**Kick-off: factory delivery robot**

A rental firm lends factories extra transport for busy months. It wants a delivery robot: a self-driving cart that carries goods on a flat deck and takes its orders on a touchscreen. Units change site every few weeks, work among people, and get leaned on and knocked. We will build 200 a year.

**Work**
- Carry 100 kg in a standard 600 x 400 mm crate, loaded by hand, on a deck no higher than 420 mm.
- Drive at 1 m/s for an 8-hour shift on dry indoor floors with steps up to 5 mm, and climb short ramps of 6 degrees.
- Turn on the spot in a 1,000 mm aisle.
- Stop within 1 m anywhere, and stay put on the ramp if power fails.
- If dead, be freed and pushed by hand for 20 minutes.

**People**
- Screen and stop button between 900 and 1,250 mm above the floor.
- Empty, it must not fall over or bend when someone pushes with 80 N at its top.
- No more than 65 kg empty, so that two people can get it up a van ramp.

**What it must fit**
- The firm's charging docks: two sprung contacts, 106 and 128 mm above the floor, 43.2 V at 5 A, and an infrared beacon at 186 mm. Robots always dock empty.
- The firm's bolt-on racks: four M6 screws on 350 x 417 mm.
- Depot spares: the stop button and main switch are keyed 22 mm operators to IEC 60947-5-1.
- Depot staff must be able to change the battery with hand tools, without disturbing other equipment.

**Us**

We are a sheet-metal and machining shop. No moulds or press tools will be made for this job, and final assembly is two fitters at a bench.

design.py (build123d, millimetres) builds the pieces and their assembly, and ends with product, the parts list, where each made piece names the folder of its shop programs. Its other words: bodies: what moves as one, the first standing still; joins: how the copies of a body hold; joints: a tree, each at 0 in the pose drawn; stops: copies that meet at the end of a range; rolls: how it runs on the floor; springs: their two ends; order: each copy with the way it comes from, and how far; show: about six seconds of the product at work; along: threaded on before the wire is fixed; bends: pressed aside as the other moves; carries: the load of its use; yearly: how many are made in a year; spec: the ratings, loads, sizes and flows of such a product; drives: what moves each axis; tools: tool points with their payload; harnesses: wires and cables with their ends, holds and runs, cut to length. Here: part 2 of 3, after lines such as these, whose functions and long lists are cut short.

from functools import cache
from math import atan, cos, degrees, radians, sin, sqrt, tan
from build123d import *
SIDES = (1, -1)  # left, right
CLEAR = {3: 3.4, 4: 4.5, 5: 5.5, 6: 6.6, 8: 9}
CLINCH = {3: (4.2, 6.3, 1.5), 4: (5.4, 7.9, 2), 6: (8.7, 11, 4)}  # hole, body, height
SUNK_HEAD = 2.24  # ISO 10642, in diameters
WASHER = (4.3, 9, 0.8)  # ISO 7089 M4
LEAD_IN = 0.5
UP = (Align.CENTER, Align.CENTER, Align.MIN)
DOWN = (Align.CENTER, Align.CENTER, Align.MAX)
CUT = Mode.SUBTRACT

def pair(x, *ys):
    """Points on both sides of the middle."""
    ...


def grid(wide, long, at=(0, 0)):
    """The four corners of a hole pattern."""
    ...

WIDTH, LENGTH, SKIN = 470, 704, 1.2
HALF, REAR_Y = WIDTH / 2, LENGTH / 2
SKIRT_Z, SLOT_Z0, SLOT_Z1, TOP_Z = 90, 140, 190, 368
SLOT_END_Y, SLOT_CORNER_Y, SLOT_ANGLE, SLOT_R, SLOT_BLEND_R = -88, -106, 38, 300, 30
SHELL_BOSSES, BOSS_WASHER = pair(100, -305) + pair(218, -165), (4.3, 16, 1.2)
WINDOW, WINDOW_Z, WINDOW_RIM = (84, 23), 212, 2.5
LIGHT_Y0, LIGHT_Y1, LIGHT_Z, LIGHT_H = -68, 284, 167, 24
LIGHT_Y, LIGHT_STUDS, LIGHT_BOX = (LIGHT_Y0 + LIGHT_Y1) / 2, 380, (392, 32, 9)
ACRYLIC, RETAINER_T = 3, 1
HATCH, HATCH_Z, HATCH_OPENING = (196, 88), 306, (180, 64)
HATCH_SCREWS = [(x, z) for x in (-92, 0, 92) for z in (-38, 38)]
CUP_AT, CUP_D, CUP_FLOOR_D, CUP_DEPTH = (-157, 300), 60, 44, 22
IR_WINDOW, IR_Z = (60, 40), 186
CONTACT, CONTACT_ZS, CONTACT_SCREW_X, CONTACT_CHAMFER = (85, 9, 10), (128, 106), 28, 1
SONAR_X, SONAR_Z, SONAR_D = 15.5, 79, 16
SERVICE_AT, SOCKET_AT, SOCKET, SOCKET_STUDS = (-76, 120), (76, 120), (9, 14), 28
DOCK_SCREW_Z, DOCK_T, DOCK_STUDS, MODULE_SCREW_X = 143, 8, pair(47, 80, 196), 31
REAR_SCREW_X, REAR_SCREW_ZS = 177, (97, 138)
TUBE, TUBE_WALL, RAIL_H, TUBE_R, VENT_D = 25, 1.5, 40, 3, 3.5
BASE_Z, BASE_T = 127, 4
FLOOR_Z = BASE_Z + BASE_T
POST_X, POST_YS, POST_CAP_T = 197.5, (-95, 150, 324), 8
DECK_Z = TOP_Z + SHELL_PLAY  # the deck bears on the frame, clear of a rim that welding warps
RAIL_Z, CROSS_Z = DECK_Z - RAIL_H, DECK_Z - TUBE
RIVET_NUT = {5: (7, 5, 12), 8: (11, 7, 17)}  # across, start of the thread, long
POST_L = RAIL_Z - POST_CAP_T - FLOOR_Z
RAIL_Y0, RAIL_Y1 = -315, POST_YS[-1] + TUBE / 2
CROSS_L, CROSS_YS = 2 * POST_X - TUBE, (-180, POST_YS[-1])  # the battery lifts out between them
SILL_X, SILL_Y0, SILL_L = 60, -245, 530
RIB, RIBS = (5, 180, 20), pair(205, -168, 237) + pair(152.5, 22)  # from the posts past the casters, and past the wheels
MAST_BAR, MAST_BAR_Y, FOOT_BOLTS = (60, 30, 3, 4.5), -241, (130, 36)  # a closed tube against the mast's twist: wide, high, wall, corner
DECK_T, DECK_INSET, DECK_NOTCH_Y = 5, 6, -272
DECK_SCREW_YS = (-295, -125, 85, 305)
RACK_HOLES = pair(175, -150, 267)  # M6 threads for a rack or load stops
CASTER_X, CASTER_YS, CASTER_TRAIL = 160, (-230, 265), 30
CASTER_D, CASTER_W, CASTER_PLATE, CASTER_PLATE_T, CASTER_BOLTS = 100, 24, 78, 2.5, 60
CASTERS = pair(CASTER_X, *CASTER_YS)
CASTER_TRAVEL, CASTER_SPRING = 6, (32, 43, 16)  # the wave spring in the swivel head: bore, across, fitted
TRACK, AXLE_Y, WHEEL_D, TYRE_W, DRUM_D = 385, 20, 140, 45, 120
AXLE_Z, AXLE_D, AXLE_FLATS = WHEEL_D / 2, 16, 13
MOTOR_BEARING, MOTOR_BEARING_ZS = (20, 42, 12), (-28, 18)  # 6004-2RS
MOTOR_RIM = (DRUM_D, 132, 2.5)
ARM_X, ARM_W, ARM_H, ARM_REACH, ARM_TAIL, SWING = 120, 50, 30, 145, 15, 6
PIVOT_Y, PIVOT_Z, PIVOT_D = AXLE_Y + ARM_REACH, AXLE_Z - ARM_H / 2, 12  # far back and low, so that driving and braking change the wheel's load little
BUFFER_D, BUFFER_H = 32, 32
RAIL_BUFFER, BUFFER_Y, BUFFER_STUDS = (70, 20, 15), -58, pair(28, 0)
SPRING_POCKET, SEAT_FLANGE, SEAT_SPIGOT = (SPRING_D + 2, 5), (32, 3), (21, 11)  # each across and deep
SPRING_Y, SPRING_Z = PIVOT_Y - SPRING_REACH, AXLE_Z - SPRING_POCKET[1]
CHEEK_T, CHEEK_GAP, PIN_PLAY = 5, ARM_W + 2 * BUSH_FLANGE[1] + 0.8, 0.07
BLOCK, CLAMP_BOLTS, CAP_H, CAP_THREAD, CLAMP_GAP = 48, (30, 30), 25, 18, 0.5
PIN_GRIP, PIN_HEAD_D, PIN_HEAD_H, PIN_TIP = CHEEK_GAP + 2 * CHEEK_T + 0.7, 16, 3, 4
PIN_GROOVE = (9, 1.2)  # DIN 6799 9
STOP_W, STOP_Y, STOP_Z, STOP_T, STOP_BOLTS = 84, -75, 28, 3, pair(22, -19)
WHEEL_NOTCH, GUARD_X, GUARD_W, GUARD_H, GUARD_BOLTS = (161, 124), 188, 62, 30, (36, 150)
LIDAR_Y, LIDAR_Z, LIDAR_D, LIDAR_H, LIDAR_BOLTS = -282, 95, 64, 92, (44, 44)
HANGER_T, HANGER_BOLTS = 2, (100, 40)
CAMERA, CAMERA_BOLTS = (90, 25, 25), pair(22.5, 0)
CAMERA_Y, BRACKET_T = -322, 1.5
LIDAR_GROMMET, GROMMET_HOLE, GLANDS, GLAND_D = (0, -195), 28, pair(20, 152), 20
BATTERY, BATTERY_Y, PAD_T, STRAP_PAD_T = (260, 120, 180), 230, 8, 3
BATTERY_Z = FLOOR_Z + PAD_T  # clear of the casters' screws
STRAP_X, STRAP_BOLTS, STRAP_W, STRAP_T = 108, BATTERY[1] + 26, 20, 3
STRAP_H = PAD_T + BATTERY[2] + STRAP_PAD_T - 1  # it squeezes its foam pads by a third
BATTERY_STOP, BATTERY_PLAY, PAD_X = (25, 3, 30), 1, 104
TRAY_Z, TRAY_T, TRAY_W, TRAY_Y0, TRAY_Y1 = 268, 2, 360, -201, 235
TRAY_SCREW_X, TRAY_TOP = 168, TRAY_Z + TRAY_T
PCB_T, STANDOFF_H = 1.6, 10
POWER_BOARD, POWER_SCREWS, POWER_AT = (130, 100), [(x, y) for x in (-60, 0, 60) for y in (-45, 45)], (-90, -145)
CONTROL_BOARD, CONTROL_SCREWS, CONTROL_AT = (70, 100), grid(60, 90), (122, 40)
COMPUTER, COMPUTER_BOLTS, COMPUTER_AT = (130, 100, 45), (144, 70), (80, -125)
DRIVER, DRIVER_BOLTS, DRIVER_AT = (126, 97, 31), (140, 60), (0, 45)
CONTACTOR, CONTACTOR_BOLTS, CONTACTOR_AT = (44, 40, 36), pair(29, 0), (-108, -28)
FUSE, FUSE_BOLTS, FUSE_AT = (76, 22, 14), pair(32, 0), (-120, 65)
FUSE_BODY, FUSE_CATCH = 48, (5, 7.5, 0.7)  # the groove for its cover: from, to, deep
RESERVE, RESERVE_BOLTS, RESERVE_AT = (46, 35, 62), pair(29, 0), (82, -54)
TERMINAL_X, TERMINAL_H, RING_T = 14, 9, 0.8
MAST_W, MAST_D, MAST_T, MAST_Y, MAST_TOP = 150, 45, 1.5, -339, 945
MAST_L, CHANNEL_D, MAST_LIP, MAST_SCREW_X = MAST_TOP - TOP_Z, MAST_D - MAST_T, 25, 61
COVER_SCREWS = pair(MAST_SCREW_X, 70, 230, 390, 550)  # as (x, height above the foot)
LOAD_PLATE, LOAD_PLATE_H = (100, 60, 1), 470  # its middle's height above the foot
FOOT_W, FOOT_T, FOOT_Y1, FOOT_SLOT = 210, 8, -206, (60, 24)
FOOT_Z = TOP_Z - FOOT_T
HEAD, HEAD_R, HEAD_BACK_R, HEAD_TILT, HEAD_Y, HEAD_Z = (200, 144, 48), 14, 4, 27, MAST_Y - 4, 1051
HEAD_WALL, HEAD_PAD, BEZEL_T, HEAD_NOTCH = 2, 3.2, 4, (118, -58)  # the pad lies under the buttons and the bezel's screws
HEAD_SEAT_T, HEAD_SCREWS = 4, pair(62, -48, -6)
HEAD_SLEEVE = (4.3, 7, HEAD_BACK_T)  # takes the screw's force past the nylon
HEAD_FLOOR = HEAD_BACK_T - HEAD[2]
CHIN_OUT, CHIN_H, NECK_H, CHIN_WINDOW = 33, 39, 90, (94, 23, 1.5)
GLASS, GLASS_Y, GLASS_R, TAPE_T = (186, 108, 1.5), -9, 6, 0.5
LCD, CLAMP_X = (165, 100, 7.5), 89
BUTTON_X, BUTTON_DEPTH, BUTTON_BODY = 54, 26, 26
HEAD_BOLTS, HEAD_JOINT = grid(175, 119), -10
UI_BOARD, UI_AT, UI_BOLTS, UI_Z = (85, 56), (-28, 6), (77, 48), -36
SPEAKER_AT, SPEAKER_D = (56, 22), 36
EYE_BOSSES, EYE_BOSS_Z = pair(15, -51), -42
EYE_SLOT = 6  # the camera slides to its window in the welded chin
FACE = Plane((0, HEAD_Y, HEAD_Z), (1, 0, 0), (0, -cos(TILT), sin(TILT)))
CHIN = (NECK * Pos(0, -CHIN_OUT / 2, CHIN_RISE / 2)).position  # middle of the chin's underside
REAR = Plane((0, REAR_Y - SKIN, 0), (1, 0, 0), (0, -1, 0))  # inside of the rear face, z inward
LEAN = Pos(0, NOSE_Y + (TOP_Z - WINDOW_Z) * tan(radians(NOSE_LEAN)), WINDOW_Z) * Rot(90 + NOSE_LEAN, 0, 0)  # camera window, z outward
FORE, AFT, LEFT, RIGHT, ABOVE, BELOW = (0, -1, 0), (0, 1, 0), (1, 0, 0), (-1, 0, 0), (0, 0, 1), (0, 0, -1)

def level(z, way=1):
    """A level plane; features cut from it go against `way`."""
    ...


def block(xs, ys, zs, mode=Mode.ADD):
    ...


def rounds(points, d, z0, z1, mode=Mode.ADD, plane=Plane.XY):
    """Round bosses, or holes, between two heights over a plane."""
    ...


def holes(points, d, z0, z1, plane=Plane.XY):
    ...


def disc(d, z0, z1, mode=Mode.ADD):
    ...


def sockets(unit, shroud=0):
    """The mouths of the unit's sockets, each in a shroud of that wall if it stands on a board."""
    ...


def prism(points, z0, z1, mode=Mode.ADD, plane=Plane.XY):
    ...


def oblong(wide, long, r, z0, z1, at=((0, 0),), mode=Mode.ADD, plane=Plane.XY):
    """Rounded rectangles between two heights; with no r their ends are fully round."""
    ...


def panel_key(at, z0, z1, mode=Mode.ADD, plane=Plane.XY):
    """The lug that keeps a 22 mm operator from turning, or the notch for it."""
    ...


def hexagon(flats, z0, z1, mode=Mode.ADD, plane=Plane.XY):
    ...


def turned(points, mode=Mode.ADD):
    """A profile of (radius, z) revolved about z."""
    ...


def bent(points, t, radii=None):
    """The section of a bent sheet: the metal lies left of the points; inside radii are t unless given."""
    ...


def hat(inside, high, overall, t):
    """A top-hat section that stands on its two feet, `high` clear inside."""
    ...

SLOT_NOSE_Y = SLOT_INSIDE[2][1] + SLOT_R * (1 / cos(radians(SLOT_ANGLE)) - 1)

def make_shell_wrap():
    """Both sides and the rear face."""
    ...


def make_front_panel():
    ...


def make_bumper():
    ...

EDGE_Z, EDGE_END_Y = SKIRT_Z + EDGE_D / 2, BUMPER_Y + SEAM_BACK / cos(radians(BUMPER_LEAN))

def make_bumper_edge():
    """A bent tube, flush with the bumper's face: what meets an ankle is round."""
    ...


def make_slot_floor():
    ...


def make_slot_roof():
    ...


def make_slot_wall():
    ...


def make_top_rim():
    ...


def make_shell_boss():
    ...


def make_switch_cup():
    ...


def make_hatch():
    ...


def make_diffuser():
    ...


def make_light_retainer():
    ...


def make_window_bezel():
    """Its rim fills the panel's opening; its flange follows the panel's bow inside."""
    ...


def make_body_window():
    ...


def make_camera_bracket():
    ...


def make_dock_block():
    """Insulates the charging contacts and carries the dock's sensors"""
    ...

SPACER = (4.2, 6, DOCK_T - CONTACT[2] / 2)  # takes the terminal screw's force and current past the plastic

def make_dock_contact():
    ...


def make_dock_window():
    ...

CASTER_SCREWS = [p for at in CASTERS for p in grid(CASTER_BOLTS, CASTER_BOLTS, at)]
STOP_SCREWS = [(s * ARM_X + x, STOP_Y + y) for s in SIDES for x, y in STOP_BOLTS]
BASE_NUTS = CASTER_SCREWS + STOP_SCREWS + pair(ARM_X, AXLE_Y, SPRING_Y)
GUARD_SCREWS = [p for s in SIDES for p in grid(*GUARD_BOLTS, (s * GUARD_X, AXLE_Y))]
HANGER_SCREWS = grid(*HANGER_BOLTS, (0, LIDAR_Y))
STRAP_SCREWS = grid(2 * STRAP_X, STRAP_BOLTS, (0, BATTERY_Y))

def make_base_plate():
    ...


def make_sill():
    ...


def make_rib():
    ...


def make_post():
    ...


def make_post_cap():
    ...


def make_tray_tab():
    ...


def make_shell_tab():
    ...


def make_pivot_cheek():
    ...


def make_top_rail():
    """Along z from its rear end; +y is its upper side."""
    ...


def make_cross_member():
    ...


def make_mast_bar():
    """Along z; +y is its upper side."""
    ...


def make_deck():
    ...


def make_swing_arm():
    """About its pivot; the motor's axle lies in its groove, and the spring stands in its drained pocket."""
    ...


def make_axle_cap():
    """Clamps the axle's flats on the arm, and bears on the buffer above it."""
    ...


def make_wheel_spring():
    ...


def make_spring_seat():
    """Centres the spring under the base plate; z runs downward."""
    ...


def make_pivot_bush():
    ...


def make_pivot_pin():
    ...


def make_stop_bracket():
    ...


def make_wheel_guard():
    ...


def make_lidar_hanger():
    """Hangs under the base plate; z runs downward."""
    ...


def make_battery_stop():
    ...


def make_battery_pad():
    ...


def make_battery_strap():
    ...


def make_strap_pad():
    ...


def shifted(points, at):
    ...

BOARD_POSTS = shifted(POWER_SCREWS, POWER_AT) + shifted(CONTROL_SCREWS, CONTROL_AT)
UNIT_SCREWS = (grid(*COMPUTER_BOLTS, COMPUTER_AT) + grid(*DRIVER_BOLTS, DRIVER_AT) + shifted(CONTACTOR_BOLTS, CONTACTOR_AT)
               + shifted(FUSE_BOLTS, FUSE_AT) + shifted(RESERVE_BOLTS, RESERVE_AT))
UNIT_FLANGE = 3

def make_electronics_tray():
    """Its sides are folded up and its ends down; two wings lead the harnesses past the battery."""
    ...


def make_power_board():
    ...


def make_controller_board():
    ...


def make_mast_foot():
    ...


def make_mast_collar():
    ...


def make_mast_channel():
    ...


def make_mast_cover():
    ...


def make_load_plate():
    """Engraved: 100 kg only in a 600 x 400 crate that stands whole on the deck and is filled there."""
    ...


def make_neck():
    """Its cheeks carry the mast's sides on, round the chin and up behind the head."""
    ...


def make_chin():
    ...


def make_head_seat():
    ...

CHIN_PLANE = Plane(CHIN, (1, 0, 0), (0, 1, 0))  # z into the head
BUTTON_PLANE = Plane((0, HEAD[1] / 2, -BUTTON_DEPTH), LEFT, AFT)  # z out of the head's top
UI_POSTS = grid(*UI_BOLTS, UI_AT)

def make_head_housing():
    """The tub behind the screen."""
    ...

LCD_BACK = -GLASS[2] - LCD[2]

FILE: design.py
@cache
def make_head_bezel():
    wide, high, _ = HEAD
    with BuildPart() as part:
        oblong(wide, high, HEAD_R, -BEZEL_T, 0)
        fillet(part.edges().group_by(Axis.Z)[-1], 3.5)
        for s in SIDES:  # lips that locate it in the housing
            x, y = s * (wide / 2 - HEAD_WALL - 0.3), s * (high / 2 - HEAD_WALL - 0.3)
            block((x, x - s * 1.5), (-45, 45), (-BEZEL_T - 2, -BEZEL_T))
            block((-30, 30), (y, y - s * 1.5), (-BEZEL_T - 2, -BEZEL_T))
        rounds(HEAD_BOLTS, 8, HEAD_JOINT, -BEZEL_T)
        holes(HEAD_BOLTS, 4, HEAD_JOINT, HEAD_JOINT + 5.5)
        rounds(pair(CLAMP_X, GLASS_Y), 8, LCD_BACK, -BEZEL_T)
        holes(pair(CLAMP_X, GLASS_Y), 4, LCD_BACK, LCD_BACK + 5.5)
        oblong(GLASS[0] + 0.6, GLASS[1] + 0.6, GLASS_R + 0.3, -GLASS[2] - TAPE_T, 0, [(0, GLASS_Y)], CUT)
        oblong(LCD[0] + 1, LCD[1] + 1, 1, -BEZEL_T, 0, [(0, GLASS_Y)], CUT)
    return part.part


@cache
def make_screen_tape():
    with BuildPart() as part:
        oblong(*GLASS[:2], GLASS_R, 0, TAPE_T)
        oblong(LCD[0] + 1, LCD[1] + 1, 1, 0, TAPE_T, mode=CUT)
    return part.part


@cache
def make_screen_clamp():
    with BuildPart() as part:
        oblong(2 * CLAMP_X + 11, 20, 3, 0, BRACKET_T)
        holes(pair(CLAMP_X, 0), CLEAR[3], 0, BRACKET_T)
    return part.part


@cache
def make_chin_window():
    with BuildPart() as part:
        oblong(CHIN_WINDOW[0] + 16, CHIN_WINDOW[1] + 5, 2, 0, CHIN_WINDOW[2])
    return part.part


EYE_BACK_Y = CHIN.Y + MAST_T + CHIN_WINDOW[2] + 0.3 + CAMERA[2]


@cache
def make_chin_bracket():
    with BuildPart() as part:
        prism(bent([(0, 17), (0, 0), (20, 0)], BRACKET_T), -29, 29, plane=Plane.YZ)
        oblong(CLEAR[3], EYE_SLOT, None, 0, BRACKET_T, shifted(EYE_BOSSES, (0, -EYE_BACK_Y)), CUT)
        holes(shifted(CAMERA_BOLTS, (0, CHIN.Z - EYE_BOSS_Z)), CLEAR[3], -BRACKET_T, 0, Plane.XZ)
    return part.part


# Bought: the hub motor, along z from the middle of its tyre outward

AXLE_SHOULDER = ARM_X + ARM_W / 2 - TRACK / 2
AXLE_END = AXLE_SHOULDER - ARM_W - 4
COVER_Z, RACE_D = 32.5, 29
BRAKE_R, BRAKE_DISC, BRAKE_AIR = 48, (33, -21.4, -19), 0.2  # the disc: inner radius, from, to


@cache
def make_motor_stator():
    bore, _, wide = MOTOR_BEARING
    with BuildPart() as part:
        disc(AXLE_D, AXLE_END, AXLE_SHOULDER)
        chamfer(part.edges().sort_by(Axis.Z)[0], 0.8)
        Box(AXLE_D, AXLE_FLATS, TRACK, mode=Mode.INTERSECT)
        disc(bore, AXLE_SHOULDER, MOTOR_BEARING_ZS[1] + wide)
        disc(26, MOTOR_BEARING_ZS[0] + wide, MOTOR_BEARING_ZS[1])
        disc(70, -2, 2)
        turned([(30, -12), (36, -12), (36, 12), (30, 12)])
        with PolarLocations(42, 18):  # wound teeth
            Box(13, 10, 29)
        with PolarLocations(49.5, 18):  # their shoes
            Box(2.5, 14, 24)
        disc(8, AXLE_END, AXLE_SHOULDER, CUT)
    return part.part


@cache
def make_motor_encoder():
    with BuildPart() as part:
        turned([(13, 10), (26, 10), (26, 11.6), (17, 11.6), (17, 15), (13, 15)])
    return part.part


@cache
def make_motor_brake():
    """Magnet, armature and back plate on the stator, drawn released; without current its springs grip the drum's disc on both faces."""
    with BuildPart() as part:
        turned([(13, -2), (29.5, -2), (29.5, -15.2), (BRAKE_R, -15.2), (BRAKE_R, -24.5), (26, -24.5), (26, -15), (13, -15)])
        inner, z0, z1 = BRAKE_DISC[0] - 2, BRAKE_DISC[1] - BRAKE_AIR, BRAKE_DISC[2] + BRAKE_AIR
        turned([(inner, z0), (BRAKE_R, z0), (BRAKE_R, z1), (inner, z1)], CUT)
    return part.part


@cache
def make_motor_drum():
    """Magnet ring, inner end cover and the brake's lined disc."""
    seat, z, half = MOTOR_BEARING[1] / 2, MOTOR_BEARING_ZS[0], TYRE_W / 2
    with BuildPart() as part:
        turned([(seat, z), (52, z), (DRUM_D / 2, -25), (DRUM_D / 2, half), (55, half), (55, -24), (50, -25), (25, -25), (25, -16), (seat, -16)])
        inner, z0, z1 = BRAKE_DISC
        turned([(inner, z0), (DRUM_D / 2, z0), (DRUM_D / 2, z1), (inner, z1)])
        with PolarLocations(53.8, 20):  # ten pairs of poles
            Box(3, 14, 24)
    return part.part


@cache
def make_motor_cover():
    seat, z, half = MOTOR_BEARING[1] / 2, MOTOR_BEARING_ZS[1], TYRE_W / 2
    with BuildPart() as part:
        turned([(seat, z), (25, z), (25, 27), (48, 27), (48, half), (65, half), (65, 27, 1.5), (53, 27), (51, COVER_Z + 2, 2), (35, COVER_Z + 2, 1), (33, COVER_Z), (seat, COVER_Z)])
        with Locations((0, 0, 27)):  # screw heads
            with PolarLocations(58.5, 6, 30):
                Cylinder(3, 1.8, align=UP)
    return part.part


@cache
def make_hub_cap():
    with BuildPart() as part:
        turned([(0, 0), (29, 0), (29, 2, 1), (18, 2), (17, 5, 1), (8, 5), (7, 4), (0, 4)])
        with Locations((0, 0, 2)):
            with PolarLocations(23.5, 4, 45):
                Cylinder(2.5, 1.5, align=UP)
    return part.part


@cache
def make_tyre():
    with BuildPart() as part:
        turned([(DRUM_D / 2, -TYRE_W / 2), (WHEEL_D / 2, -TYRE_W / 2, 4), (WHEEL_D / 2, TYRE_W / 2, 4), (DRUM_D / 2, TYRE_W / 2)])
    return part.part


@cache
def make_ring(bore, d, high):
    with BuildPart() as part:
        disc(d, 0, high)
        disc(bore, 0, high, CUT)
    return part.part


# Bought: the caster, from the middle of its plate's upper face

CASTER_DROP = BASE_Z - CASTER_D / 2
CASTER_SEAT_Z, KINGPIN_D, KINGPIN_HEAD_D = -CASTER_PLATE_T - CASTER_SPRING[2], 16, 22


def swivel_race(play=0, mode=Mode.ADD):
    disc(52 + 2 * play, CASTER_SEAT_Z - 2 - play, -CASTER_PLATE_T - CASTER_TRAVEL, mode)
    disc(58 + 2 * play, -17 - play, -13 + play, mode)


@cache
def make_caster_plate():
    with BuildPart() as part:
        oblong(CASTER_PLATE, CASTER_PLATE, 8, -CASTER_PLATE_T, 0)
        disc(KINGPIN_D, CASTER_SEAT_Z, 0)
        disc(KINGPIN_HEAD_D, CASTER_SEAT_Z - 2, CASTER_SEAT_Z)
        holes(grid(CASTER_BOLTS, CASTER_BOLTS), CLEAR[6], -CASTER_PLATE_T, 0)
    return part.part


@cache
def make_caster_race():
    """Slides up the kingpin against the spring; the fork turns on it"""
    bore, across, _ = CASTER_SPRING
    with BuildPart() as part:
        swivel_race()
        turned([(bore / 2 - 0.5, CASTER_SEAT_Z), (across / 2 + 0.5, CASTER_SEAT_Z), (across / 2 + 0.5, 0), (bore / 2 - 0.5, 0)], CUT)
        disc(KINGPIN_D + 0.1, CASTER_SEAT_Z, 0, CUT)
        disc(KINGPIN_HEAD_D + 1, -BASE_Z, CASTER_SEAT_Z, CUT)
    return part.part


@cache
def make_caster_fork():
    gap, axle = CASTER_W / 2 + 1.5, Plane((0, CASTER_TRAIL, -CASTER_DROP), (0, 1, 0), (1, 0, 0))
    with BuildPart() as part:
        for z, y, wide, long in ((-17, 0, 70, 70), (-42, 3, 60, 64), (-CASTER_DROP - 11, CASTER_TRAIL + 2, 35, 20)):
            with BuildSketch(level(z)):
                with Locations((0, y)):
                    RectangleRounded(wide, long, (wide - 33) * 0.8)
        loft(ruled=True)
        disc(70, -17, -9.1)
        swivel_race(0.05, CUT)
        disc(KINGPIN_HEAD_D + 1, -24, 0, CUT)
        block((-gap, gap), (-CASTER_D, CASTER_D), (-BASE_Z, -23), CUT)
        rounds([(0, 0)], 8, -23, 23, plane=axle)
        for s in SIDES:
            hexagon(13, s * 17, s * 22, plane=axle)
    return part.part


@cache
def make_caster_wheel():
    r, half = CASTER_D / 2, CASTER_W / 2
    flank = [(4.05, half + 1.3), (11, half + 1.3), (13, half - 1.5), (r - 14, half - 1.5), (r - 12, half), (r, half, 10)]
    with BuildPart() as part:
        turned([*flank, *[(p[0], -p[1], *p[2:]) for p in flank[::-1]]])
        for s in SIDES:  # a round recess in each side of the web
            holes([(0, 24)], 9, s * (half - 5), s * half)
    return part.part


# Bought: sensors, controls and electrics

@cache
def make_lidar():
    with BuildPart() as part:
        oblong(LIDAR_D, LIDAR_D, 6, 0, 41)
        turned([(0, 41), (LIDAR_D / 2 - 0.5, 41), (LIDAR_D / 2 - 0.5, 50), (LIDAR_D / 2 - 1.5, 51), (LIDAR_D / 2 - 1.5, LIDAR_H, 2), (0, LIDAR_H)])
        holes(grid(*LIDAR_BOLTS), 3, 0, 8)
    return part.part


@cache
def make_depth_camera():
    """It looks along -z."""
    wide, high, deep = CAMERA
    with BuildPart() as part:
        oblong(wide, high, 8, 0, deep)
        holes([(x, 0) for x in (-25, -8, 8, 25)], 9, 0, 1)
        holes(CAMERA_BOLTS, 3, deep - 6, deep)
        sockets("Depth camera")
    return part.part


@cache
def make_battery():
    with BuildPart() as part:
        Box(*BATTERY, align=UP)
        fillet(part.edges().filter_by(Axis.X), 4)
        prism(hat(80, 12, 104, 2), -10, 10, plane=Plane.XZ.shift_origin((0, 0, BATTERY[2])))  # carrying handle
        sockets("Battery")
    return part.part


@cache
def make_reserve_battery():
    wide, long, high = RESERVE
    with BuildPart() as part:
        oblong(wide, long, 3, 0, high)
        oblong(70, long, 3, 0, UNIT_FLANGE)
        holes(RESERVE_BOLTS, CLEAR[4], 0, UNIT_FLANGE)
        sockets("Reserve battery")
    return part.part


def finned_case(unit, size, bolts, fin_h):
    wide, long, high = size
    Box(wide, long, high, align=UP)
    oblong(bolts[0] + 12, long - 10, 3, 0, UNIT_FLANGE)
    with Locations((0, 0, high)):
        with GridLocations(8, 0, int(wide // 8) - 1, 1):
            Box(5.5, long, fin_h, align=DOWN, mode=CUT)
    holes(grid(*bolts), CLEAR[4], 0, UNIT_FLANGE)
    sockets(unit)


@cache
def make_computer():
    with BuildPart() as part:
        finned_case("Computer", COMPUTER, COMPUTER_BOLTS, 12)
    return part.part


@cache
def make_servo_driver():
    with BuildPart() as part:
        finned_case("Servo driver", DRIVER, DRIVER_BOLTS, 5)
    return part.part


@cache
def make_contactor():
    wide, long, high = CONTACTOR
    with BuildPart() as part:
        oblong(wide, long, 4, 0, high)
        oblong(70, 16, 4, 0, UNIT_FLANGE)
        rounds(pair(TERMINAL_X, 0), 5, high, high + TERMINAL_H)
        block((-1, 1), (-long / 2, long / 2), (high, high + 10))
        holes(CONTACTOR_BOLTS, CLEAR[4], 0, UNIT_FLANGE)
        sockets("Contactor")
    return part.part


@cache
def make_fuse():
    wide, long, high = FUSE
    with BuildPart() as part:
        oblong(wide, long, 4, 0, UNIT_FLANGE)
        oblong(FUSE_BODY, long, 4, 0, high)
        for s in SIDES:
            block((s * (FUSE_BODY / 2 - FUSE_CATCH[2]), s * FUSE_BODY / 2), (-long / 2, long / 2), FUSE_CATCH[:2], CUT)
        block((-6, 6), (-6, 6), (high, high + 6))
        rounds(pair(TERMINAL_X, 0), 5, high, high + TERMINAL_H)
        holes(FUSE_BOLTS, CLEAR[4], 0, UNIT_FLANGE)
    return part.part


@cache
def make_fuse_cover():
    """Snaps over the fuse and its two studs; the lugs leave through its sides."""
    long, wide, high, wall = FUSE_BODY + 0.2, FUSE[1] + 0.2, FUSE[2] + TERMINAL_H + 0.1, 1.2
    low, catch, deep = FUSE_CATCH
    with BuildPart() as part:
        oblong(long + 2 * wall, wide + 2 * wall, 2 + wall, UNIT_FLANGE, high + wall)
        oblong(long, wide, 2, 0, high, mode=CUT)
        for s in SIDES:
            block((s * TERMINAL_X - 5, s * TERMINAL_X + 5), (-wide, wide), (0, FUSE[2] + 7), CUT)
            prism([(s * long / 2, low), (s * long / 2, catch), (s * (long / 2 - deep + 0.1), catch)], -5, 5, plane=Plane.XZ)
    return part.part


SWITCH_DEPTH = 34


@cache
def make_main_switch():
    """Its shoulder bears behind the panel, at z = 0."""
    with BuildPart() as part:
        oblong(38, 38, 5, 0, SWITCH_DEPTH)
        turned([(0, 0), (11, 0), (11, -9), (10.5, -9), (10.5, -14, 1), (0, -14)])
        oblong(6, 20, 2, -20, -14)
        panel_key((0, 0), -1.1, 0)
    return part.part


@cache
def make_stop_button():
    with BuildPart() as part:
        turned([(0, -BUTTON_BODY), (10, -BUTTON_BODY), (10, -12), (11, -12), (11, 0), (14, 0), (14, 5), (10, 6), (10, 10), (17, 10), (17, 15), (14, 26.5, 5), (0, 27.5)])
        with PolarLocations(18, 6):  # finger grips for twisting it free
            disc(7, 16, 28, CUT)
        panel_key((0, 0), -2, 0)
        sockets("Stop button")
    return part.part


def push_button(d, high):
    turned([(0, -BUTTON_BODY), (8.5, -BUTTON_BODY), (8.5, -12), (9.5, -12), (9.5, 0), (d / 2, 0), (d / 2, high - 1, 1),
            (d / 2 - 3, high - 1), (d / 2 - 3.5, high), (0, high)])


@cache
def make_go_button():
    with BuildPart() as part:
        push_button(24, 11)
        sockets("Go button")
    return part.part


@cache
def make_service_button():
    with BuildPart() as part:
        push_button(24, 3)
    return part.part


PANEL_NUT_H = 4


@cache
def make_panel_nut(d):
    """A ribbed ring, tightened by hand."""
    with BuildPart() as part:
        disc(d + 6, 0, PANEL_NUT_H)
        with PolarLocations(d / 2 + 3.3, 12):
            Cylinder(1, PANEL_NUT_H, align=UP, mode=CUT)
        disc(d, 0, PANEL_NUT_H, CUT)
    return part.part


@cache
def make_charging_socket():
    with BuildPart() as part:
        oblong(14, SOCKET_STUDS + 10, 3, 0, 4)
        oblong(*SOCKET, 1, -SKIN - 0.5, 14)
        oblong(5.6, 10.6, 1, -SKIN - 0.5, 5, mode=CUT)  # XT30 mouth
        holes([(0, s * SOCKET_STUDS / 2) for s in SIDES], CLEAR[3], 0, 4)
        holes([(0, s * SOCKET_STUDS / 2) for s in SIDES], 5.5, 0, 1.2)
    return part.part


def sensor_board(unit, high):
    oblong(2 * MODULE_SCREW_X + 9, high, 2, 0, PCB_T)
    holes(pair(MODULE_SCREW_X, 0), 3.2, 0, PCB_T)
    sockets(unit, 1.3)


@cache
def make_dock_receiver():
    with BuildPart() as part:
        sensor_board("Dock receiver", 32)
        oblong(6, 7, 1, -5, 0, [(x, 0) for x in (-17, 0, 17)])
    return part.part


@cache
def make_ultrasonic_sensor():
    face = -DOCK_T - SKIN - 1
    with BuildPart() as part:
        sensor_board("Ultrasonic sensor", 22)
        rounds(pair(SONAR_X, 0), SONAR_D, face, 0)
        holes(pair(SONAR_X, 0), SONAR_D - 3, face, face + 4)
    return part.part


LED_STRIP = (LIGHT_Y1 - LIGHT_Y0, 10, 2)


@cache
def make_led_strip():
    long, wide, high = LED_STRIP
    with BuildPart() as part:
        Box(long, wide, 0.6, align=UP)
        with GridLocations(16.5, 0, 21, 1):
            Box(5, 5, high, align=UP)
    return part.part


@cache
def make_touchscreen():
    with BuildPart() as part:
        oblong(*GLASS[:2], GLASS_R, -GLASS[2], 0)
        oblong(*LCD[:2], 1, LCD_BACK, -GLASS[2])
        sockets("Touchscreen", 1.3)
    return part.part


AERIAL_JACKS = [(-22, 23), (22, 23)]


@cache
def make_screen_board():
    with BuildPart() as part:
        oblong(*UI_BOARD, 3, 0, PCB_T)
        oblong(24, 24, 1, PCB_T, 6, [(4, 2)])
        holes(grid(*UI_BOLTS), 3.2, 0, PCB_T)
        rounds(AERIAL_JACKS, 2, PCB_T, PCB_T + 1.2)
        sockets("Screen board", 1.6)
    return part.part


@cache
def make_speaker():
    with BuildPart() as part:
        turned([(0, 2), (SPEAKER_D / 2 - 2.5, 0), (SPEAKER_D / 2, 0), (SPEAKER_D / 2, 2.5), (9, 4), (9, 6), (0, 6)])
    return part.part


@cache
def make_aerial():
    with BuildPart() as part:
        oblong(40, 12, 1, 0, 1)
    return part.part


# Bought: small hardware

@cache
def make_buffer():
    """Cellular spring and upper stop, with an M6 stud, which points to -z."""
    with BuildPart() as part:
        disc(BUFFER_D, 0, BUFFER_H)
        disc(6, -10, 0)
    return part.part


@cache
def make_rail_buffer():
    """Rubber stop bonded to a strip with two M6 studs, which point to -z."""
    with BuildPart() as part:
        Box(*RAIL_BUFFER, align=UP)
        rounds(BUFFER_STUDS, 6, -12, 0)
    return part.part


@cache
def make_gland():  # its two halves are drawn as one
    with BuildPart() as part:
        disc(GLAND_D, -8, 0)
        hexagon(25, 0, 5)
        turned([(0, 5), (12, 5), (12, 20, 4), (0, 20)])
        disc(7.6, -8, 20, CUT)
    return part.part


@cache
def make_round_grommet():
    r = GROMMET_HOLE / 2
    with BuildPart() as part:
        turned([(r - 3, -2, 1.5), (r, -2), (r + 1.2, 0), (r, 0), (r, BASE_T), (r + 3, BASE_T), (r + 3, BASE_T + 2), (r - 3, BASE_T + 2, 1.5)])
    return part.part


@cache
def make_oval_grommet():
    long, wide = FOOT_SLOT
    with BuildPart() as part:
        oblong(long, wide, None, -FOOT_T, 0)
        for z in (-FOOT_T - 2, 0):
            oblong(long + 5, wide + 5, None, z, z + 2)
        oblong(long - 4, wide - 4, None, -FOOT_T - 2, 2, mode=CUT)
    return part.part


TIE_MOUNT_H = 5


@cache
def make_tie_mount():
    """The bundle runs along x over its bridge."""
    with BuildPart() as part:
        oblong(19, 19, 2, 0, 1.5)
        Box(9, 6, TIE_MOUNT_H, align=UP)
        block((-2.5, 2.5), (-3, 3), (1.5, 3.5), CUT)
    return part.part


def shank(d, long):
    return [(0, -long), (d / 2 - 0.1 * d, -long), (d / 2, 0.1 * d - long)]


@cache
def make_cap_screw(d, long):
    head, key = {3: (5.5, 2.5), 4: (7, 3), 5: (8.5, 4), 6: (10, 5), 8: (13, 6)}[d]
    with BuildPart() as part:
        turned([*shank(d, long), (d / 2, 0), (head / 2, 0), (head / 2, 0.9 * d), (0.45 * head, d), (0, d)])
        hexagon(key, 0.45 * d, d, CUT)
    return part.part


@cache
def make_button_screw(d, long):
    head, key = {3: (5.7, 2), 4: (7.6, 2.5), 6: (10.5, 4)}[d]
    high = 0.55 * d
    with BuildPart() as part:
        turned([*shank(d, long), (d / 2, 0), (head / 2, 0), (head / 2, 0.35 * high, 0.15 * d), (0.24 * head, high), (0, high)])
        hexagon(key, 0.3 * high, high, CUT)
    return part.part


@cache
def make_sunk_screw(d, long):
    head = SUNK_HEAD * d
    with BuildPart() as part:
        turned([*shank(d, long), (d / 2, (d - head) / 2), (head / 2, 0), (0, 0)])
        hexagon({5: 3, 8: 5}[d], -0.44 * d, 0, CUT)
    return part.part


@cache
def make_nut(d, flats, high, ring=None):
    """ring is a flange or locking collar: across, from, to."""
    with BuildPart() as part:
        hexagon(flats, 0, high)
        if ring:
            disc(*ring)
        disc(d, 0, 2 * high, CUT)
    return part.part


@cache
def make_clinch_nut(d):
    hole, body, high = CLINCH[d]
    with BuildPart() as part:
        turned([(d / 2, -0.9), (hole / 2, -0.9), (hole / 2, 0), (body / 2, 0), (body / 2, high), (d / 2, high)])
    return part.part


@cache
def make_rivet_nut(d):  # without the bulge that setting raises under the wall
    across, start, long = RIVET_NUT[d]
    r, bore = across / 2, d / 2 + 0.3
    with BuildPart() as part:
        turned([(r + LEAD_IN, 0), (r, -LEAD_IN), (r, -long), (d / 2, -long), (d / 2, -start), (bore, -start), (bore, 0)])
    return part.part


@cache
def make_insert(d, long):
    with BuildPart() as part:
        disc(d + 1, -long, 0)
        disc(d, -long, 0, CUT)
    return part.part


@cache
def make_weld_stud(long):
    with BuildPart() as part:
        disc(5, 0, 0.8)
        disc(3, 0, long)
    return part.part


@cache
def make_e_clip(groove, outside, t):
    with BuildPart() as part:
        disc(outside, 0, t)
        disc(groove, 0, t, CUT)
        block((0, outside), (-0.42 * groove, 0.42 * groove), (0, t), CUT)
    return part.part


# Where the copies stand. Lists for both sides give the left side first.

FLIP = Rot(0, 180, 0)


def spots(points, z, frame=Location(), turn=Location()):
    return [frame * Pos(x, y, z) * turn for x, y in points]


def within(frames, *places):
    return [frame * place for frame in frames for place in places]


def sideways(x, y, z, way=1, x_dir=AFT):
    """One place on each side of the robot, with z pointing outward (or inward, for way = -1)."""
    return [Plane((s * x, y, z), x_dir, (s * way, 0, 0)).location for s in SIDES]


ON_REAR, ON_FACE = REAR.location, FACE.location
ON_LIGHT = sideways(HALF - SKIN, LIGHT_Y, LIGHT_Z, -1)
ON_WHEEL = sideways(TRACK / 2, AXLE_Y, AXLE_Z)
ON_MAST = Pos(0, MAST_Y, TOP_Z)
ON_LIPS = ON_MAST * Plane.XZ.offset(-CHANNEL_D).location  # z into the mast
ON_CAMERA = Plane((0, CAMERA_Y, WINDOW_Z), RIGHT, AFT).location
ON_CHIN, ON_CROWN = ON_FACE * CHIN_PLANE.location, ON_FACE * BUTTON_PLANE.location
BOARD_Z = TRAY_Z + STANDOFF_H
LIGHT_STUD_SPOTS, SOCKET_STUD_SPOTS = pair(LIGHT_STUDS / 2, 0), shifted([(0, s * SOCKET_STUDS / 2) for s in SIDES], SOCKET_AT)
MODULE_SCREWS = pair(MODULE_SCREW_X, IR_Z, SONAR_Z)
HATCH_SPOTS = shifted(HATCH_SCREWS, (0, HATCH_Z))
PIVOT_PIN_SPOTS = sideways(ARM_X + CHEEK_GAP / 2 + CHEEK_T, PIVOT_Y, PIVOT_Z, x_dir=FORE)
ON_NECK = Pos(0, MAST_Y, MAST_TOP)


def mount(on, at, along, up=ABOVE, frame=Location()):
    return on, frame * Plane(at, along, up).location

TIES = {  # cable tie mounts: what each sticks to, and where
    **{name: mount("Electronics tray-1", (x, y, TRAY_TOP), along) for name, x, y, along in (
        ("battery tie", -98, 118, FORE), ("supply 1", -148, 12, FORE), ("supply 2", -148, -50, FORE), ("computer", -11, -95, AFT),
        ("switch 1", -168, 205, FORE), ("switch 2", -168, 75, FORE), ("switch 3", -168, -55, FORE), ("charge 2", -147, 222, FORE), ("link", 20, -30, LEFT),
        ("gauge", 80, 118, FORE), ("sensors 1", 147, 135, AFT), ("sensors 2", 147, 222, AFT), ("left light 2", 168, 222, FORE), ("left light 3", 168, 120, FORE))},
    "battery top": mount("Battery-1", (-72, BATTERY_Y, BATTERY_Z + BATTERY[2]), FORE),  # its tie is a releasable one
    **{name: mount("Shell wrap-1", (x, REAR_Y - SKIN, 215), ABOVE, FORE) for name, x in (("charge 1", -72), ("sensors 3", 72))},
    **{name: mount("Shell wrap-1", (s * (HALF - SKIN), LIGHT_Y1 - 3, 240), ABOVE, (-s, 0, 0)) for name, s in zip(("left light 1", "right light 1"), SIDES)},
    **{name: mount(f"Top rail-{SIDES.index(s) + 1}", (s * CROSS_L / 2, y, RAIL_Z + RAIL_H / 2), FORE, (-s, 0, 0))
       for name, s, y in (("charge 3", -1, 110), ("charge 4", -1, -25), ("right light 5", 1, 205))},
    **{name: mount("Cross member-2", (x, CROSS_YS[1], CROSS_Z), LEFT, BELOW) for name, x in (("right light 2", -140), ("right light 3", -5), ("right light 4", 130))},
    **{f"lidar {k}": mount("Slot wall-1", (0, 0.15 - SLOT_R, 175), ABOVE, AFT, Pos(0, SLOT_NOSE_Y + SLOT_R) * Rot(0, 0, turn)) for k, turn in ((1, -2), (2, 2))},
    "camera": mount("Slot roof-1", (90, -270, SLOT_Z1 + SKIN), LEFT),
    "mast 0": mount("Mast bar-1", (15, MAST_BAR_Y - 15, FOOT_Z - MAST_BAR[1]), FORE, BELOW),
    **{f"mast {k}": mount("Mast channel-1", (0, MAST_Y + MAST_T, z), ABOVE, AFT) for k, z in enumerate(range(430, 851, 140), 1)},
    "head": mount("Head housing-1", (52, -30, HEAD_FLOOR), AFT, frame=ON_FACE),
}

PLACES = {
    "Sill": [Plane((s * SILL_X, SILL_Y0, BASE_Z - TUBE / 2), LEFT, AFT).location for s in SIDES],
    "Pivot cheek": [Plane.YZ.offset(s * ARM_X + k * (CHEEK_GAP + CHEEK_T) / 2 - CHEEK_T / 2).location * Pos(PIVOT_Y, PIVOT_Z) for s in SIDES for k in SIDES],
    "Rib": spots(RIBS, BASE_Z),
    "Post": spots(pair(POST_X, *POST_YS), FLOOR_Z),
    "Post cap": spots(pair(POST_X, *POST_YS), FLOOR_Z + POST_L),
    "Tray tab": [Pos(x, y, TRAY_Z - BASE_T) * Rot(0, 0, 180 * (x < 0)) for x, y in pair(TRAY_SCREW_X, *POST_YS[:2])],
    "Shell tab": spots(pair(REAR_SCREW_X, REAR_SCREW_ZS[0]), 0, ON_REAR),
    "Battery stop": spots(pair(65, BATTERY_Y - BATTERY[1] / 2 - BATTERY_PLAY, BATTERY_Y + BATTERY[1] / 2 + BATTERY_PLAY + BATTERY_STOP[1]), FLOOR_Z, turn=Rot(0, 0, 180))
    + [Pos(s * (BATTERY[0] / 2 + BATTERY_PLAY), BATTERY_Y - 28, FLOOR_Z) * Rot(0, 0, -90 * s) for s in SIDES],
    "Top rail": [Plane((s * POST_X, RAIL_Y1, RAIL_Z + RAIL_H / 2), LEFT, FORE).location for s in SIDES],
    "Cross member": [Plane((-CROSS_L / 2, y, CROSS_Z + TUBE / 2), AFT, LEFT).location for y in CROSS_YS],
    "Rail screw": spots(pair(POST_X, *POST_YS), RAIL_Z + TUBE_WALL),
    "Deck screw": spots(pair(POST_X, *DECK_SCREW_YS), DECK_Z + DECK_T),
    "Rivet nut": spots(pair(POST_X, *DECK_SCREW_YS), DECK_Z),
    "Rack nut": spots(RACK_HOLES, DECK_Z, turn=FLIP),
    "Base nut": spots(BASE_NUTS, FLOOR_Z),
    "Caster": spots(CASTERS, BASE_Z),
    "Caster spring": spots(CASTERS, BASE_Z + CASTER_SEAT_Z),
    "Caster screw": spots(CASTER_SCREWS, BASE_Z - CASTER_PLATE_T, turn=FLIP),
    "Swing arm": spots(pair(ARM_X, PIVOT_Y), PIVOT_Z),
    "Pivot bush": [Plane((s * ARM_X + k * ARM_W / 2, PIVOT_Y, PIVOT_Z), AFT, (k, 0, 0)).location for s in SIDES for k in SIDES],
    "Axle cap": spots(pair(ARM_X, AXLE_Y), AXLE_Z + CLAMP_GAP),
    "Clamp screw": spots([p for at in pair(ARM_X, AXLE_Y) for p in grid(*CLAMP_BOLTS, at)], AXLE_Z - ARM_H, turn=FLIP),
    "Wheel spring": spots(pair(ARM_X, SPRING_Y), SPRING_Z),
    "Spring seat": spots(pair(ARM_X, SPRING_Y), BASE_Z, turn=FLIP),
    "Seat screw": spots(pair(ARM_X, SPRING_Y), BASE_Z - SEAT_SPIGOT[1], turn=FLIP),
    "Pivot pin": PIVOT_PIN_SPOTS,
    "Pivot clip": within(PIVOT_PIN_SPOTS, Pos(0, 0, -PIN_GRIP - PIN_GROOVE[1] + 0.05)),
    "Stop bracket": spots(pair(ARM_X, STOP_Y), STOP_Z),
    "Stop screw": spots(STOP_SCREWS, BASE_Z - STOP_T, turn=FLIP),
    "Buffer": spots(pair(ARM_X, AXLE_Y), BASE_Z, turn=FLIP),
    "Rail buffer": spots(pair(ARM_X, BUFFER_Y), STOP_Z + STOP_T),
    "Buffer nut": spots([p for at in pair(ARM_X, BUFFER_Y) for p in shifted(BUFFER_STUDS, at)], STOP_Z, turn=FLIP),
    "Wheel guard": [Pos(s * GUARD_X, AXLE_Y, FLOOR_Z) * Rot(0, 0, 180 * (s < 0)) for s in SIDES],
    "Guard screw": spots(GUARD_SCREWS, FLOOR_Z + BRACKET_T),
    "Bearing": within(ON_WHEEL, *[Pos(0, 0, z) for z in MOTOR_BEARING_ZS]),
    "Lidar screw": spots(grid(*LIDAR_BOLTS, (0, LIDAR_Y)), LIDAR_Z - HANGER_T, turn=FLIP),
    "Hanger screw": spots(HANGER_SCREWS, BASE_Z - HANGER_T, turn=FLIP),
    "Gland": spots(GLANDS, FLOOR_Z),
    "Battery pad": spots(pair(PAD_X, BATTERY_Y), FLOOR_Z),
    "Battery strap": spots(pair(STRAP_X, BATTERY_Y), FLOOR_Z, turn=Rot(0, 0, 90)),
    "Strap screw": spots(STRAP_SCREWS, FLOOR_Z + STRAP_T),
    "Shell boss": spots(SHELL_BOSSES, SLOT_Z0 - SKIN, turn=FLIP),
    "Boss washer": spots(SHELL_BOSSES, BASE_Z, turn=FLIP),
    "Boss screw": spots(SHELL_BOSSES, BASE_Z - BOSS_WASHER[2], turn=FLIP),
    "Shell screw": spots(pair(REAR_SCREW_X, *REAR_SCREW_ZS), -SKIN, ON_REAR, FLIP),
    "Weld stud": within(ON_LIGHT, *spots(LIGHT_STUD_SPOTS, 0)) + spots(SOCKET_STUD_SPOTS, 0, ON_REAR),
    "Dock stud": spots(DOCK_STUDS, 0, ON_REAR),
    "Stud nut": within(ON_LIGHT, *spots(LIGHT_STUD_SPOTS, ACRYLIC + RETAINER_T)) + spots(SOCKET_STUD_SPOTS, 4, ON_REAR) + spots(DOCK_STUDS, DOCK_T, ON_REAR),
    "Diffuser": ON_LIGHT,
    "Light retainer": within(ON_LIGHT, Pos(0, 0, ACRYLIC)),
    "LED strip": within(ON_LIGHT, Pos(0, 0, ACRYLIC + LIGHT_BOX[2] - RETAINER_T) * Rot(180, 0, 0)),
    "Hatch nut": spots(HATCH_SPOTS, 0, ON_REAR),
    "Hatch screw": spots(HATCH_SPOTS, -2 * SKIN, ON_REAR, FLIP),
    "Dock contact": spots([(0, z) for z in CONTACT_ZS], CONTACT[2] / 2, ON_REAR),
    "Contact spacer": spots(pair(CONTACT_SCREW_X, *CONTACT_ZS), DOCK_T - SPACER[2], ON_REAR),
    "Contact screw": spots(pair(CONTACT_SCREW_X, *CONTACT_ZS), DOCK_T + WASHER[2], ON_REAR),
    "Dock insert": spots(MODULE_SCREWS, DOCK_T, ON_REAR) + spots([(0, DOCK_SCREW_Z)], 0, ON_REAR, FLIP),
    "Dock screw": spots([(0, DOCK_SCREW_Z)], -SKIN, ON_REAR, FLIP),
    "Dock receiver": spots([(0, IR_Z)], DOCK_T, ON_REAR),
    "Ultrasonic sensor": spots([(0, SONAR_Z)], DOCK_T, ON_REAR),
    "Sensor screw": spots(MODULE_SCREWS, DOCK_T + PCB_T, ON_REAR),
    "Charging socket": spots([SOCKET_AT], 0, ON_REAR),
    "Main switch": spots([CUP_AT], CUP_DEPTH + SKIN, ON_REAR),
    "Service button": spots([SERVICE_AT], -SKIN, ON_REAR, FLIP),
    "Stop button": spots([(-BUTTON_X, 0)], 0, ON_CROWN),
    "Go button": spots([(BUTTON_X, 0)], 0, ON_CROWN),
    "Switch nut": spots([CUP_AT], CUP_DEPTH, ON_REAR, FLIP),
    "Stop nut": spots([(-BUTTON_X, 0)], -HEAD_PAD, ON_CROWN, FLIP),
    "Button nut": spots([SERVICE_AT], 0, ON_REAR) + spots([(BUTTON_X, 0)], -HEAD_PAD, ON_CROWN, FLIP),
    "Depth camera": [ON_CAMERA, ON_CHIN * Pos(0, 0, EYE_BACK_Y - CHIN.Y - CAMERA[2])],
    "Tray screw": spots(pair(TRAY_SCREW_X, *POST_YS[:2]), TRAY_TOP + WASHER[2]),
    "Tray nut": spots(UNIT_SCREWS, TRAY_Z, turn=FLIP),
    "Unit screw": spots(UNIT_SCREWS, TRAY_TOP + UNIT_FLANGE),
    "Standoff": spots(BOARD_POSTS, TRAY_Z),
    "Board screw": spots(BOARD_POSTS, BOARD_Z + PCB_T),
    "Battery": spots([(0, BATTERY_Y)], BATTERY_Z),
    "Reserve battery": spots([RESERVE_AT], TRAY_TOP),
    "Computer": spots([COMPUTER_AT], TRAY_TOP),
    "Servo driver": spots([DRIVER_AT], TRAY_TOP),
    "Contactor": spots([CONTACTOR_AT], TRAY_TOP),
    "Fuse": spots([FUSE_AT], TRAY_TOP),
    "Terminal nut": [Pos(x + s * TERMINAL_X, y, TRAY_TOP + case[2] + RING_T) for (x, y), case in ((CONTACTOR_AT, CONTACTOR), (FUSE_AT, FUSE)) for s in SIDES],
    "Tie mount": [place for _, place in TIES.values()],
    "Foot screw": spots(grid(*FOOT_BOLTS, (0, MAST_BAR_Y)), TOP_Z),
    "Foot nut": spots(grid(*FOOT_BOLTS, (0, MAST_BAR_Y)), FOOT_Z),
    "Cover nut": spots(COVER_SCREWS, MAST_T, ON_LIPS),
    "Cover screw": spots(COVER_SCREWS, -MAST_T, ON_LIPS, FLIP),
    "Head sleeve": spots(HEAD_SCREWS, -HEAD[2], ON_FACE),
    "Head washer": spots(HEAD_SCREWS, HEAD_FLOOR, ON_FACE),
    "Head screw": spots(HEAD_SCREWS, HEAD_FLOOR + BOSS_WASHER[2], ON_FACE),
    "Housing insert": spots(UI_POSTS, UI_Z, ON_FACE) + spots(EYE_BOSSES, EYE_BOSS_Z, ON_FACE),
    "Housing screw": spots(UI_POSTS, UI_Z + PCB_T, ON_FACE) + spots(EYE_BOSSES, EYE_BOSS_Z + BRACKET_T, ON_FACE),
    "Bezel insert": spots(HEAD_BOLTS, HEAD_JOINT, ON_FACE, FLIP) + spots(pair(CLAMP_X, GLASS_Y), LCD_BACK, ON_FACE, FLIP),
    "Bezel screw": spots(HEAD_BOLTS, HEAD_JOINT - HEAD_PAD, ON_FACE, FLIP),
    "Screen screw": spots(pair(CLAMP_X, GLASS_Y), LCD_BACK - BRACKET_T, ON_FACE, FLIP),
    "Touchscreen": spots([(0, GLASS_Y)], 0, ON_FACE),
    "Screen board": spots([UI_AT], UI_Z, ON_FACE),
    "Speaker": spots([SPEAKER_AT], HEAD_FLOOR, ON_FACE),
    "Aerial": spots([(-87, 0)], HEAD_WALL - HEAD[2], ON_FACE, Rot(0, 0, 90)) + spots([(-14, 58)], HEAD_FLOOR, ON_FACE),
}
PLACES |= {f"{name} washer": within(PLACES[f"{name} screw"], Pos(0, 0, -WASHER[2])) for name in ("Contact", "Tray")}
PLACES["Strap pad"] = within(PLACES["Battery strap"], *spots(pair(BATTERY[1] / 2 - 25, 0), STRAP_H))
PLACES["Camera screw"] = within(PLACES["Depth camera"], *spots(CAMERA_BOLTS, CAMERA[2] + BRACKET_T))


def copies(name, piece):
    return [place * piece for place in PLACES[name]]


if __name__ == "__main__":
    assembly = Compound(children=[
        Location((0, 0, BASE_Z)) * make_base_plate(),  # Base plate-1
        *copies("Sill", make_sill()),  # Sill
        *copies("Rib", make_rib()),  # Rib
        *copies("Pivot cheek", make_pivot_cheek()),  # Pivot cheek
        *copies("Post", make_post()),  # Post
        *copies("Post cap", make_post_cap()),  # Post cap
        *copies("Tray tab", make_tray_tab()),  # Tray tab
        *copies("Shell tab", make_shell_tab()),  # Shell tab
        *copies("Battery stop", make_battery_stop()),  # Battery stop
        *copies("Top rail", make_top_rail()),  # Top rail
        *copies("Cross member", make_cross_member()),  # Cross member
        Plane((-CROSS_L / 2, MAST_BAR_Y, FOOT_Z - MAST_BAR[1] / 2), AFT, LEFT).location * make_mast_bar(),  # Mast bar-1
        *copies("Foot nut", make_rivet_nut(8)),  # Foot nut
        *copies("Rail screw", make_cap_screw(8, 12)),  # Rail screw
        *copies("Rivet nut", make_rivet_nut(5)),  # Rivet nut
        Location((0, 0, DECK_Z)) * make_deck(),  # Deck-1
        *copies("Deck screw", make_sunk_screw(5, 16)),  # Deck screw
        *copies("Rack nut", make_clinch_nut(6)),  # Rack nut
        *copies("Base nut", make_clinch_nut(6)),  # Base nut
        *copies("Caster", make_caster_plate()),  # Caster plate
        *copies("Caster spring", make_ring(*CASTER_SPRING)),  # Caster spring
        *copies("Caster", make_caster_race()),  # Caster race
        *copies("Caster", make_caster_fork()),  # Caster fork
        *[place * Pos(0, CASTER_TRAIL, -CASTER_DROP) * Rot(0, 90, 0) * make_caster_wheel() for place in PLACES["Caster"]],  # Caster wheel
        *copies("Caster screw", make_button_screw(6, 12)),  # Caster screw
        *[place * make_motor_stator() for place in ON_WHEEL],  # Motor stator
        *[place * make_motor_encoder() for place in ON_WHEEL],  # Motor encoder
        *[place * make_motor_brake() for place in ON_WHEEL],  # Motor brake
        *copies("Bearing", make_ring(MOTOR_BEARING[0], RACE_D, MOTOR_BEARING[2])),  # Bearing inner ring
        *copies("Bearing", make_ring(RACE_D + 0.1, *MOTOR_BEARING[1:])),  # Bearing outer ring
        *[place * make_motor_drum() for place in ON_WHEEL],  # Motor drum
        *[place * Pos(0, 0, -TYRE_W / 2 - MOTOR_RIM[2]) * make_ring(*MOTOR_RIM) for place in ON_WHEEL],  # Motor rim
        *[place * make_motor_cover() for place in ON_WHEEL],  # Motor cover
        *[place * Pos(0, 0, COVER_Z) * make_hub_cap() for place in ON_WHEEL],  # Hub cap
        *[place * make_tyre() for place in ON_WHEEL],  # Tyre
        *copies("Swing arm", make_swing_arm()),  # Swing arm
        *copies("Pivot bush", make_pivot_bush()),  # Pivot bush
        *copies("Axle cap", make_axle_cap()),  # Axle cap
        *copies("Clamp screw", make_cap_screw(6, 45)),  # Clamp screw
        *copies("Wheel spring", make_wheel_spring()),  # Wheel spring
        *copies("Spring seat", make_spring_seat()),  # Spring seat
        *copies("Seat screw", make_button_screw(6, 20)),  # Seat screw
        *copies("Pivot pin", make_pivot_pin()),  # Pivot pin
        *copies("Pivot clip", make_e_clip(9, 18.5, 1.1)),  # Pivot clip
        *copies("Stop bracket", make_stop_bracket()),  # Stop bracket
        *copies("Stop screw", make_button_screw(6, 12)),  # Stop screw
        *copies("Buffer", make_buffer()),  # Buffer
        *copies("Rail buffer", make_rail_buffer()),  # Rail buffer
        *copies("Buffer nut", make_nut(6, 10, 5.2, (9, 0, 7))),  # Buffer nut
        *copies("Wheel guard", make_wheel_guard()),  # Wheel guard
        *copies("Guard screw", make_button_screw(4, 8)),  # Guard screw
        Location((0, LIDAR_Y, LIDAR_Z)) * make_lidar(),  # Lidar-1
        Location((0, LIDAR_Y, BASE_Z)) * FLIP * make_lidar_hanger(),  # Lidar hanger-1
        *copies("Lidar screw", make_cap_screw(3, 8)),  # Lidar screw
        *copies("Hanger screw", make_button_screw(4, 8)),  # Hanger screw
        Location((*LIDAR_GROMMET, BASE_Z)) * make_round_grommet(),  # Round grommet-1
        *copies("Gland", make_gland()),  # Gland
        *copies("Battery pad", make_battery_pad()),  # Battery pad
        *copies("Battery", make_battery()),  # Battery
        *copies("Battery strap", make_battery_strap()),  # Battery strap
        *copies("Strap pad", make_strap_pad()),  # Strap pad
        *copies("Strap screw", make_button_screw(4, 8)),  # Strap screw
        Location((0, 0, 0)) * make_shell_wrap(),  # Shell wrap-1
        Location((0, 0, 0)) * make_front_panel(),  # Front panel-1
        Location((0, 0, 0)) * make_bumper(),  # Bumper-1
        Location((0, 0, EDGE_Z)) * make_bumper_edge(),  # Bumper edge-1
        Location((0, 0, SLOT_Z0 - SKIN)) * make_slot_floor(),  # Slot floor-1
        Location((0, 0, SLOT_Z0)) * make_slot_wall(),  # Slot wall-1
        Location((0, 0, SLOT_Z1)) * make_slot_roof(),  # Slot roof-1
        Location((0, 0, TOP_Z - SKIN)) * make_top_rim(),  # Top rim-1
        *copies("Shell boss", make_shell_boss()),  # Shell boss
        *copies("Boss washer", make_ring(*BOSS_WASHER)),  # Boss washer
        *copies("Boss screw", make_cap_screw(4, 12)),  # Boss screw
        *copies("Shell screw", make_button_screw(4, 8)),  # Shell screw
        *copies("Weld stud", make_weld_stud(10)),  # Weld stud
        *copies("Dock stud", make_weld_stud(16)),  # Dock stud
        *copies("Stud nut", make_nut(3, 5.5, 2.4, (5, 0, 4))),  # Stud nut
        *copies("Diffuser", make_diffuser()),  # Diffuser
        *copies("Light retainer", make_light_retainer()),  # Light retainer
        *copies("LED strip", make_led_strip()),  # LED strip
        LEAN * make_window_bezel(),  # Window bezel-1
        LEAN * Pos(0, 0, -ACRYLIC) * make_body_window(),  # Body window-1
        Location((0, CAMERA_Y + CAMERA[2], SLOT_Z1 + SKIN)) * make_camera_bracket(),  # Camera bracket-1
        *copies("Depth camera", make_depth_camera()),  # Depth camera
        *copies("Camera screw", make_button_screw(3, 6)),  # Camera screw
        ON_REAR * Pos(0, HATCH_Z, -2 * SKIN) * make_hatch(),  # Hatch-1
        *copies("Hatch nut", make_clinch_nut(3)),  # Hatch nut
        *copies("Hatch screw", make_button_screw(3, 6)),  # Hatch screw
        ON_REAR * Pos(*CUP_AT) * make_switch_cup(),  # Switch cup-1
        *copies("Main switch", make_main_switch()),  # Main switch
        *copies("Switch nut", make_nut(22, 27, PANEL_NUT_H)),  # Switch nut
        *copies("Stop nut", make_panel_nut(22)),  # Stop nut
        *copies("Service button", make_service_button()),  # Service button
        *copies("Button nut", make_panel_nut(19)),  # Button nut
        *copies("Charging socket", make_charging_socket()),  # Charging socket
        ON_REAR * make_dock_block(),  # Dock block-1
        *copies("Dock contact", make_dock_contact()),  # Dock contact
        *copies("Contact spacer", make_ring(*SPACER)),  # Contact spacer
        *copies("Contact washer", make_ring(*WASHER)),  # Contact washer
        *copies("Contact screw", make_cap_screw(4, 10)),  # Contact screw
        *copies("Dock insert", make_insert(3, 4)),  # Dock insert
        *copies("Dock screw", make_button_screw(3, 6)),  # Dock screw
        ON_REAR * Pos(0, IR_Z, -SKIN) * make_dock_window(),  # Dock window-1
        *copies("Dock receiver", make_dock_receiver()),  # Dock receiver
        *copies("Ultrasonic sensor", make_ultrasonic_sensor()),  # Ultrasonic sensor
        *copies("Sensor screw", make_button_screw(3, 6)),  # Sensor screw
        Location((0, 0, TRAY_Z)) * make_electronics_tray(),  # Electronics tray-1
        *copies("Tray washer", make_ring(*WASHER)),  # Tray washer
        *copies("Tray screw", make_button_screw(4, 8)),  # Tray screw
        *copies("Tray nut", make_clinch_nut(4)),  # Tray nut
        *copies("Standoff", make_ring(3, CLINCH[3][0], STANDOFF_H)),  # Standoff
        Location((*POWER_AT, BOARD_Z)) * make_power_board(),  # Power board-1
        Location((*CONTROL_AT, BOARD_Z)) * make_controller_board(),  # Controller board-1
        *copies("Board screw", make_button_screw(3, 6)),  # Board screw
        *copies("Computer", make_computer()),  # Computer
        *copies("Servo driver", make_servo_driver()),  # Servo driver
        *copies("Contactor", make_contactor()),  # Contactor
        *copies("Fuse", make_fuse()),  # Fuse
        *copies("Fuse", make_fuse_cover()),  # Fuse cover
        *copies("Reserve battery", make_reserve_battery()),  # Reserve battery
        *copies("Unit screw", make_button_screw(4, 8)),  # Unit screw
        *copies("Terminal nut", make_nut(5, 8, 5, (11.8, 0, 1))),  # Terminal nut
        *copies("Tie mount", make_tie_mount()),  # Tie mount
        ON_MAST * make_mast_foot(),  # Mast foot-1
        ON_MAST * make_mast_collar(),  # Mast collar-1
        *copies("Foot screw", make_sunk_screw(8, 30)),  # Foot screw
        ON_MAST * Pos(0, CHANNEL_D / 2) * make_oval_grommet(),  # Oval grommet-1
        ON_MAST * make_mast_channel(),  # Mast channel-1
        ON_LIPS * Pos(0, 0, -MAST_T) * make_mast_cover(),  # Mast cover-1
        ON_LIPS * Pos(0, LOAD_PLATE_H, -MAST_T - LOAD_PLATE[2]) * make_load_plate(),  # Load plate-1
        *copies("Cover nut", make_clinch_nut(4)),  # Cover nut
        *copies("Cover screw", make_button_screw(4, 8)),  # Cover screw
        ON_NECK * make_neck(),  # Neck-1
        ON_NECK * make_chin(),  # Chin-1
        ON_FACE * Pos(0, 0, -HEAD[2] - HEAD_SEAT_T) * make_head_seat(),  # Head seat-1
        ON_FACE * make_head_housing(),  # Head housing-1
        *copies("Head sleeve", make_ring(*HEAD_SLEEVE)),  # Head sleeve
        *copies("Head washer", make_ring(*BOSS_WASHER)),  # Head washer
        *copies("Head screw", make_button_screw(4, 12)),  # Head screw
        *copies("Housing insert", make_insert(3, 4)),  # Housing insert
        *copies("Housing screw", make_button_screw(3, 6)),  # Housing screw
        ON_CHIN * Pos(0, 0, MAST_T) * make_chin_window(),  # Chin window-1
        ON_FACE * Pos(0, EYE_BACK_Y, EYE_BOSS_Z) * make_chin_bracket(),  # Chin bracket-1
        *copies("Screen board", make_screen_board()),  # Screen board
        *copies("Speaker", make_speaker()),  # Speaker
        *copies("Aerial", make_aerial()),  # Aerial
        *copies("Stop button", make_stop_button()),  # Stop button
        *copies("Go button", make_go_button()),  # Go button
        ON_FACE * make_head_bezel(),  # Head bezel-1
        *copies("Bezel insert", make_insert(3, 4)),  # Bezel insert
        *copies("Bezel screw", make_cap_screw(3, 8)),  # Bezel screw
        ON_FACE * Pos(0, GLASS_Y, -GLASS[2] - TAPE_T) * make_screen_tape(),  # Screen tape-1
        *copies("Touchscreen", make_touchscreen()),  # Touchscreen
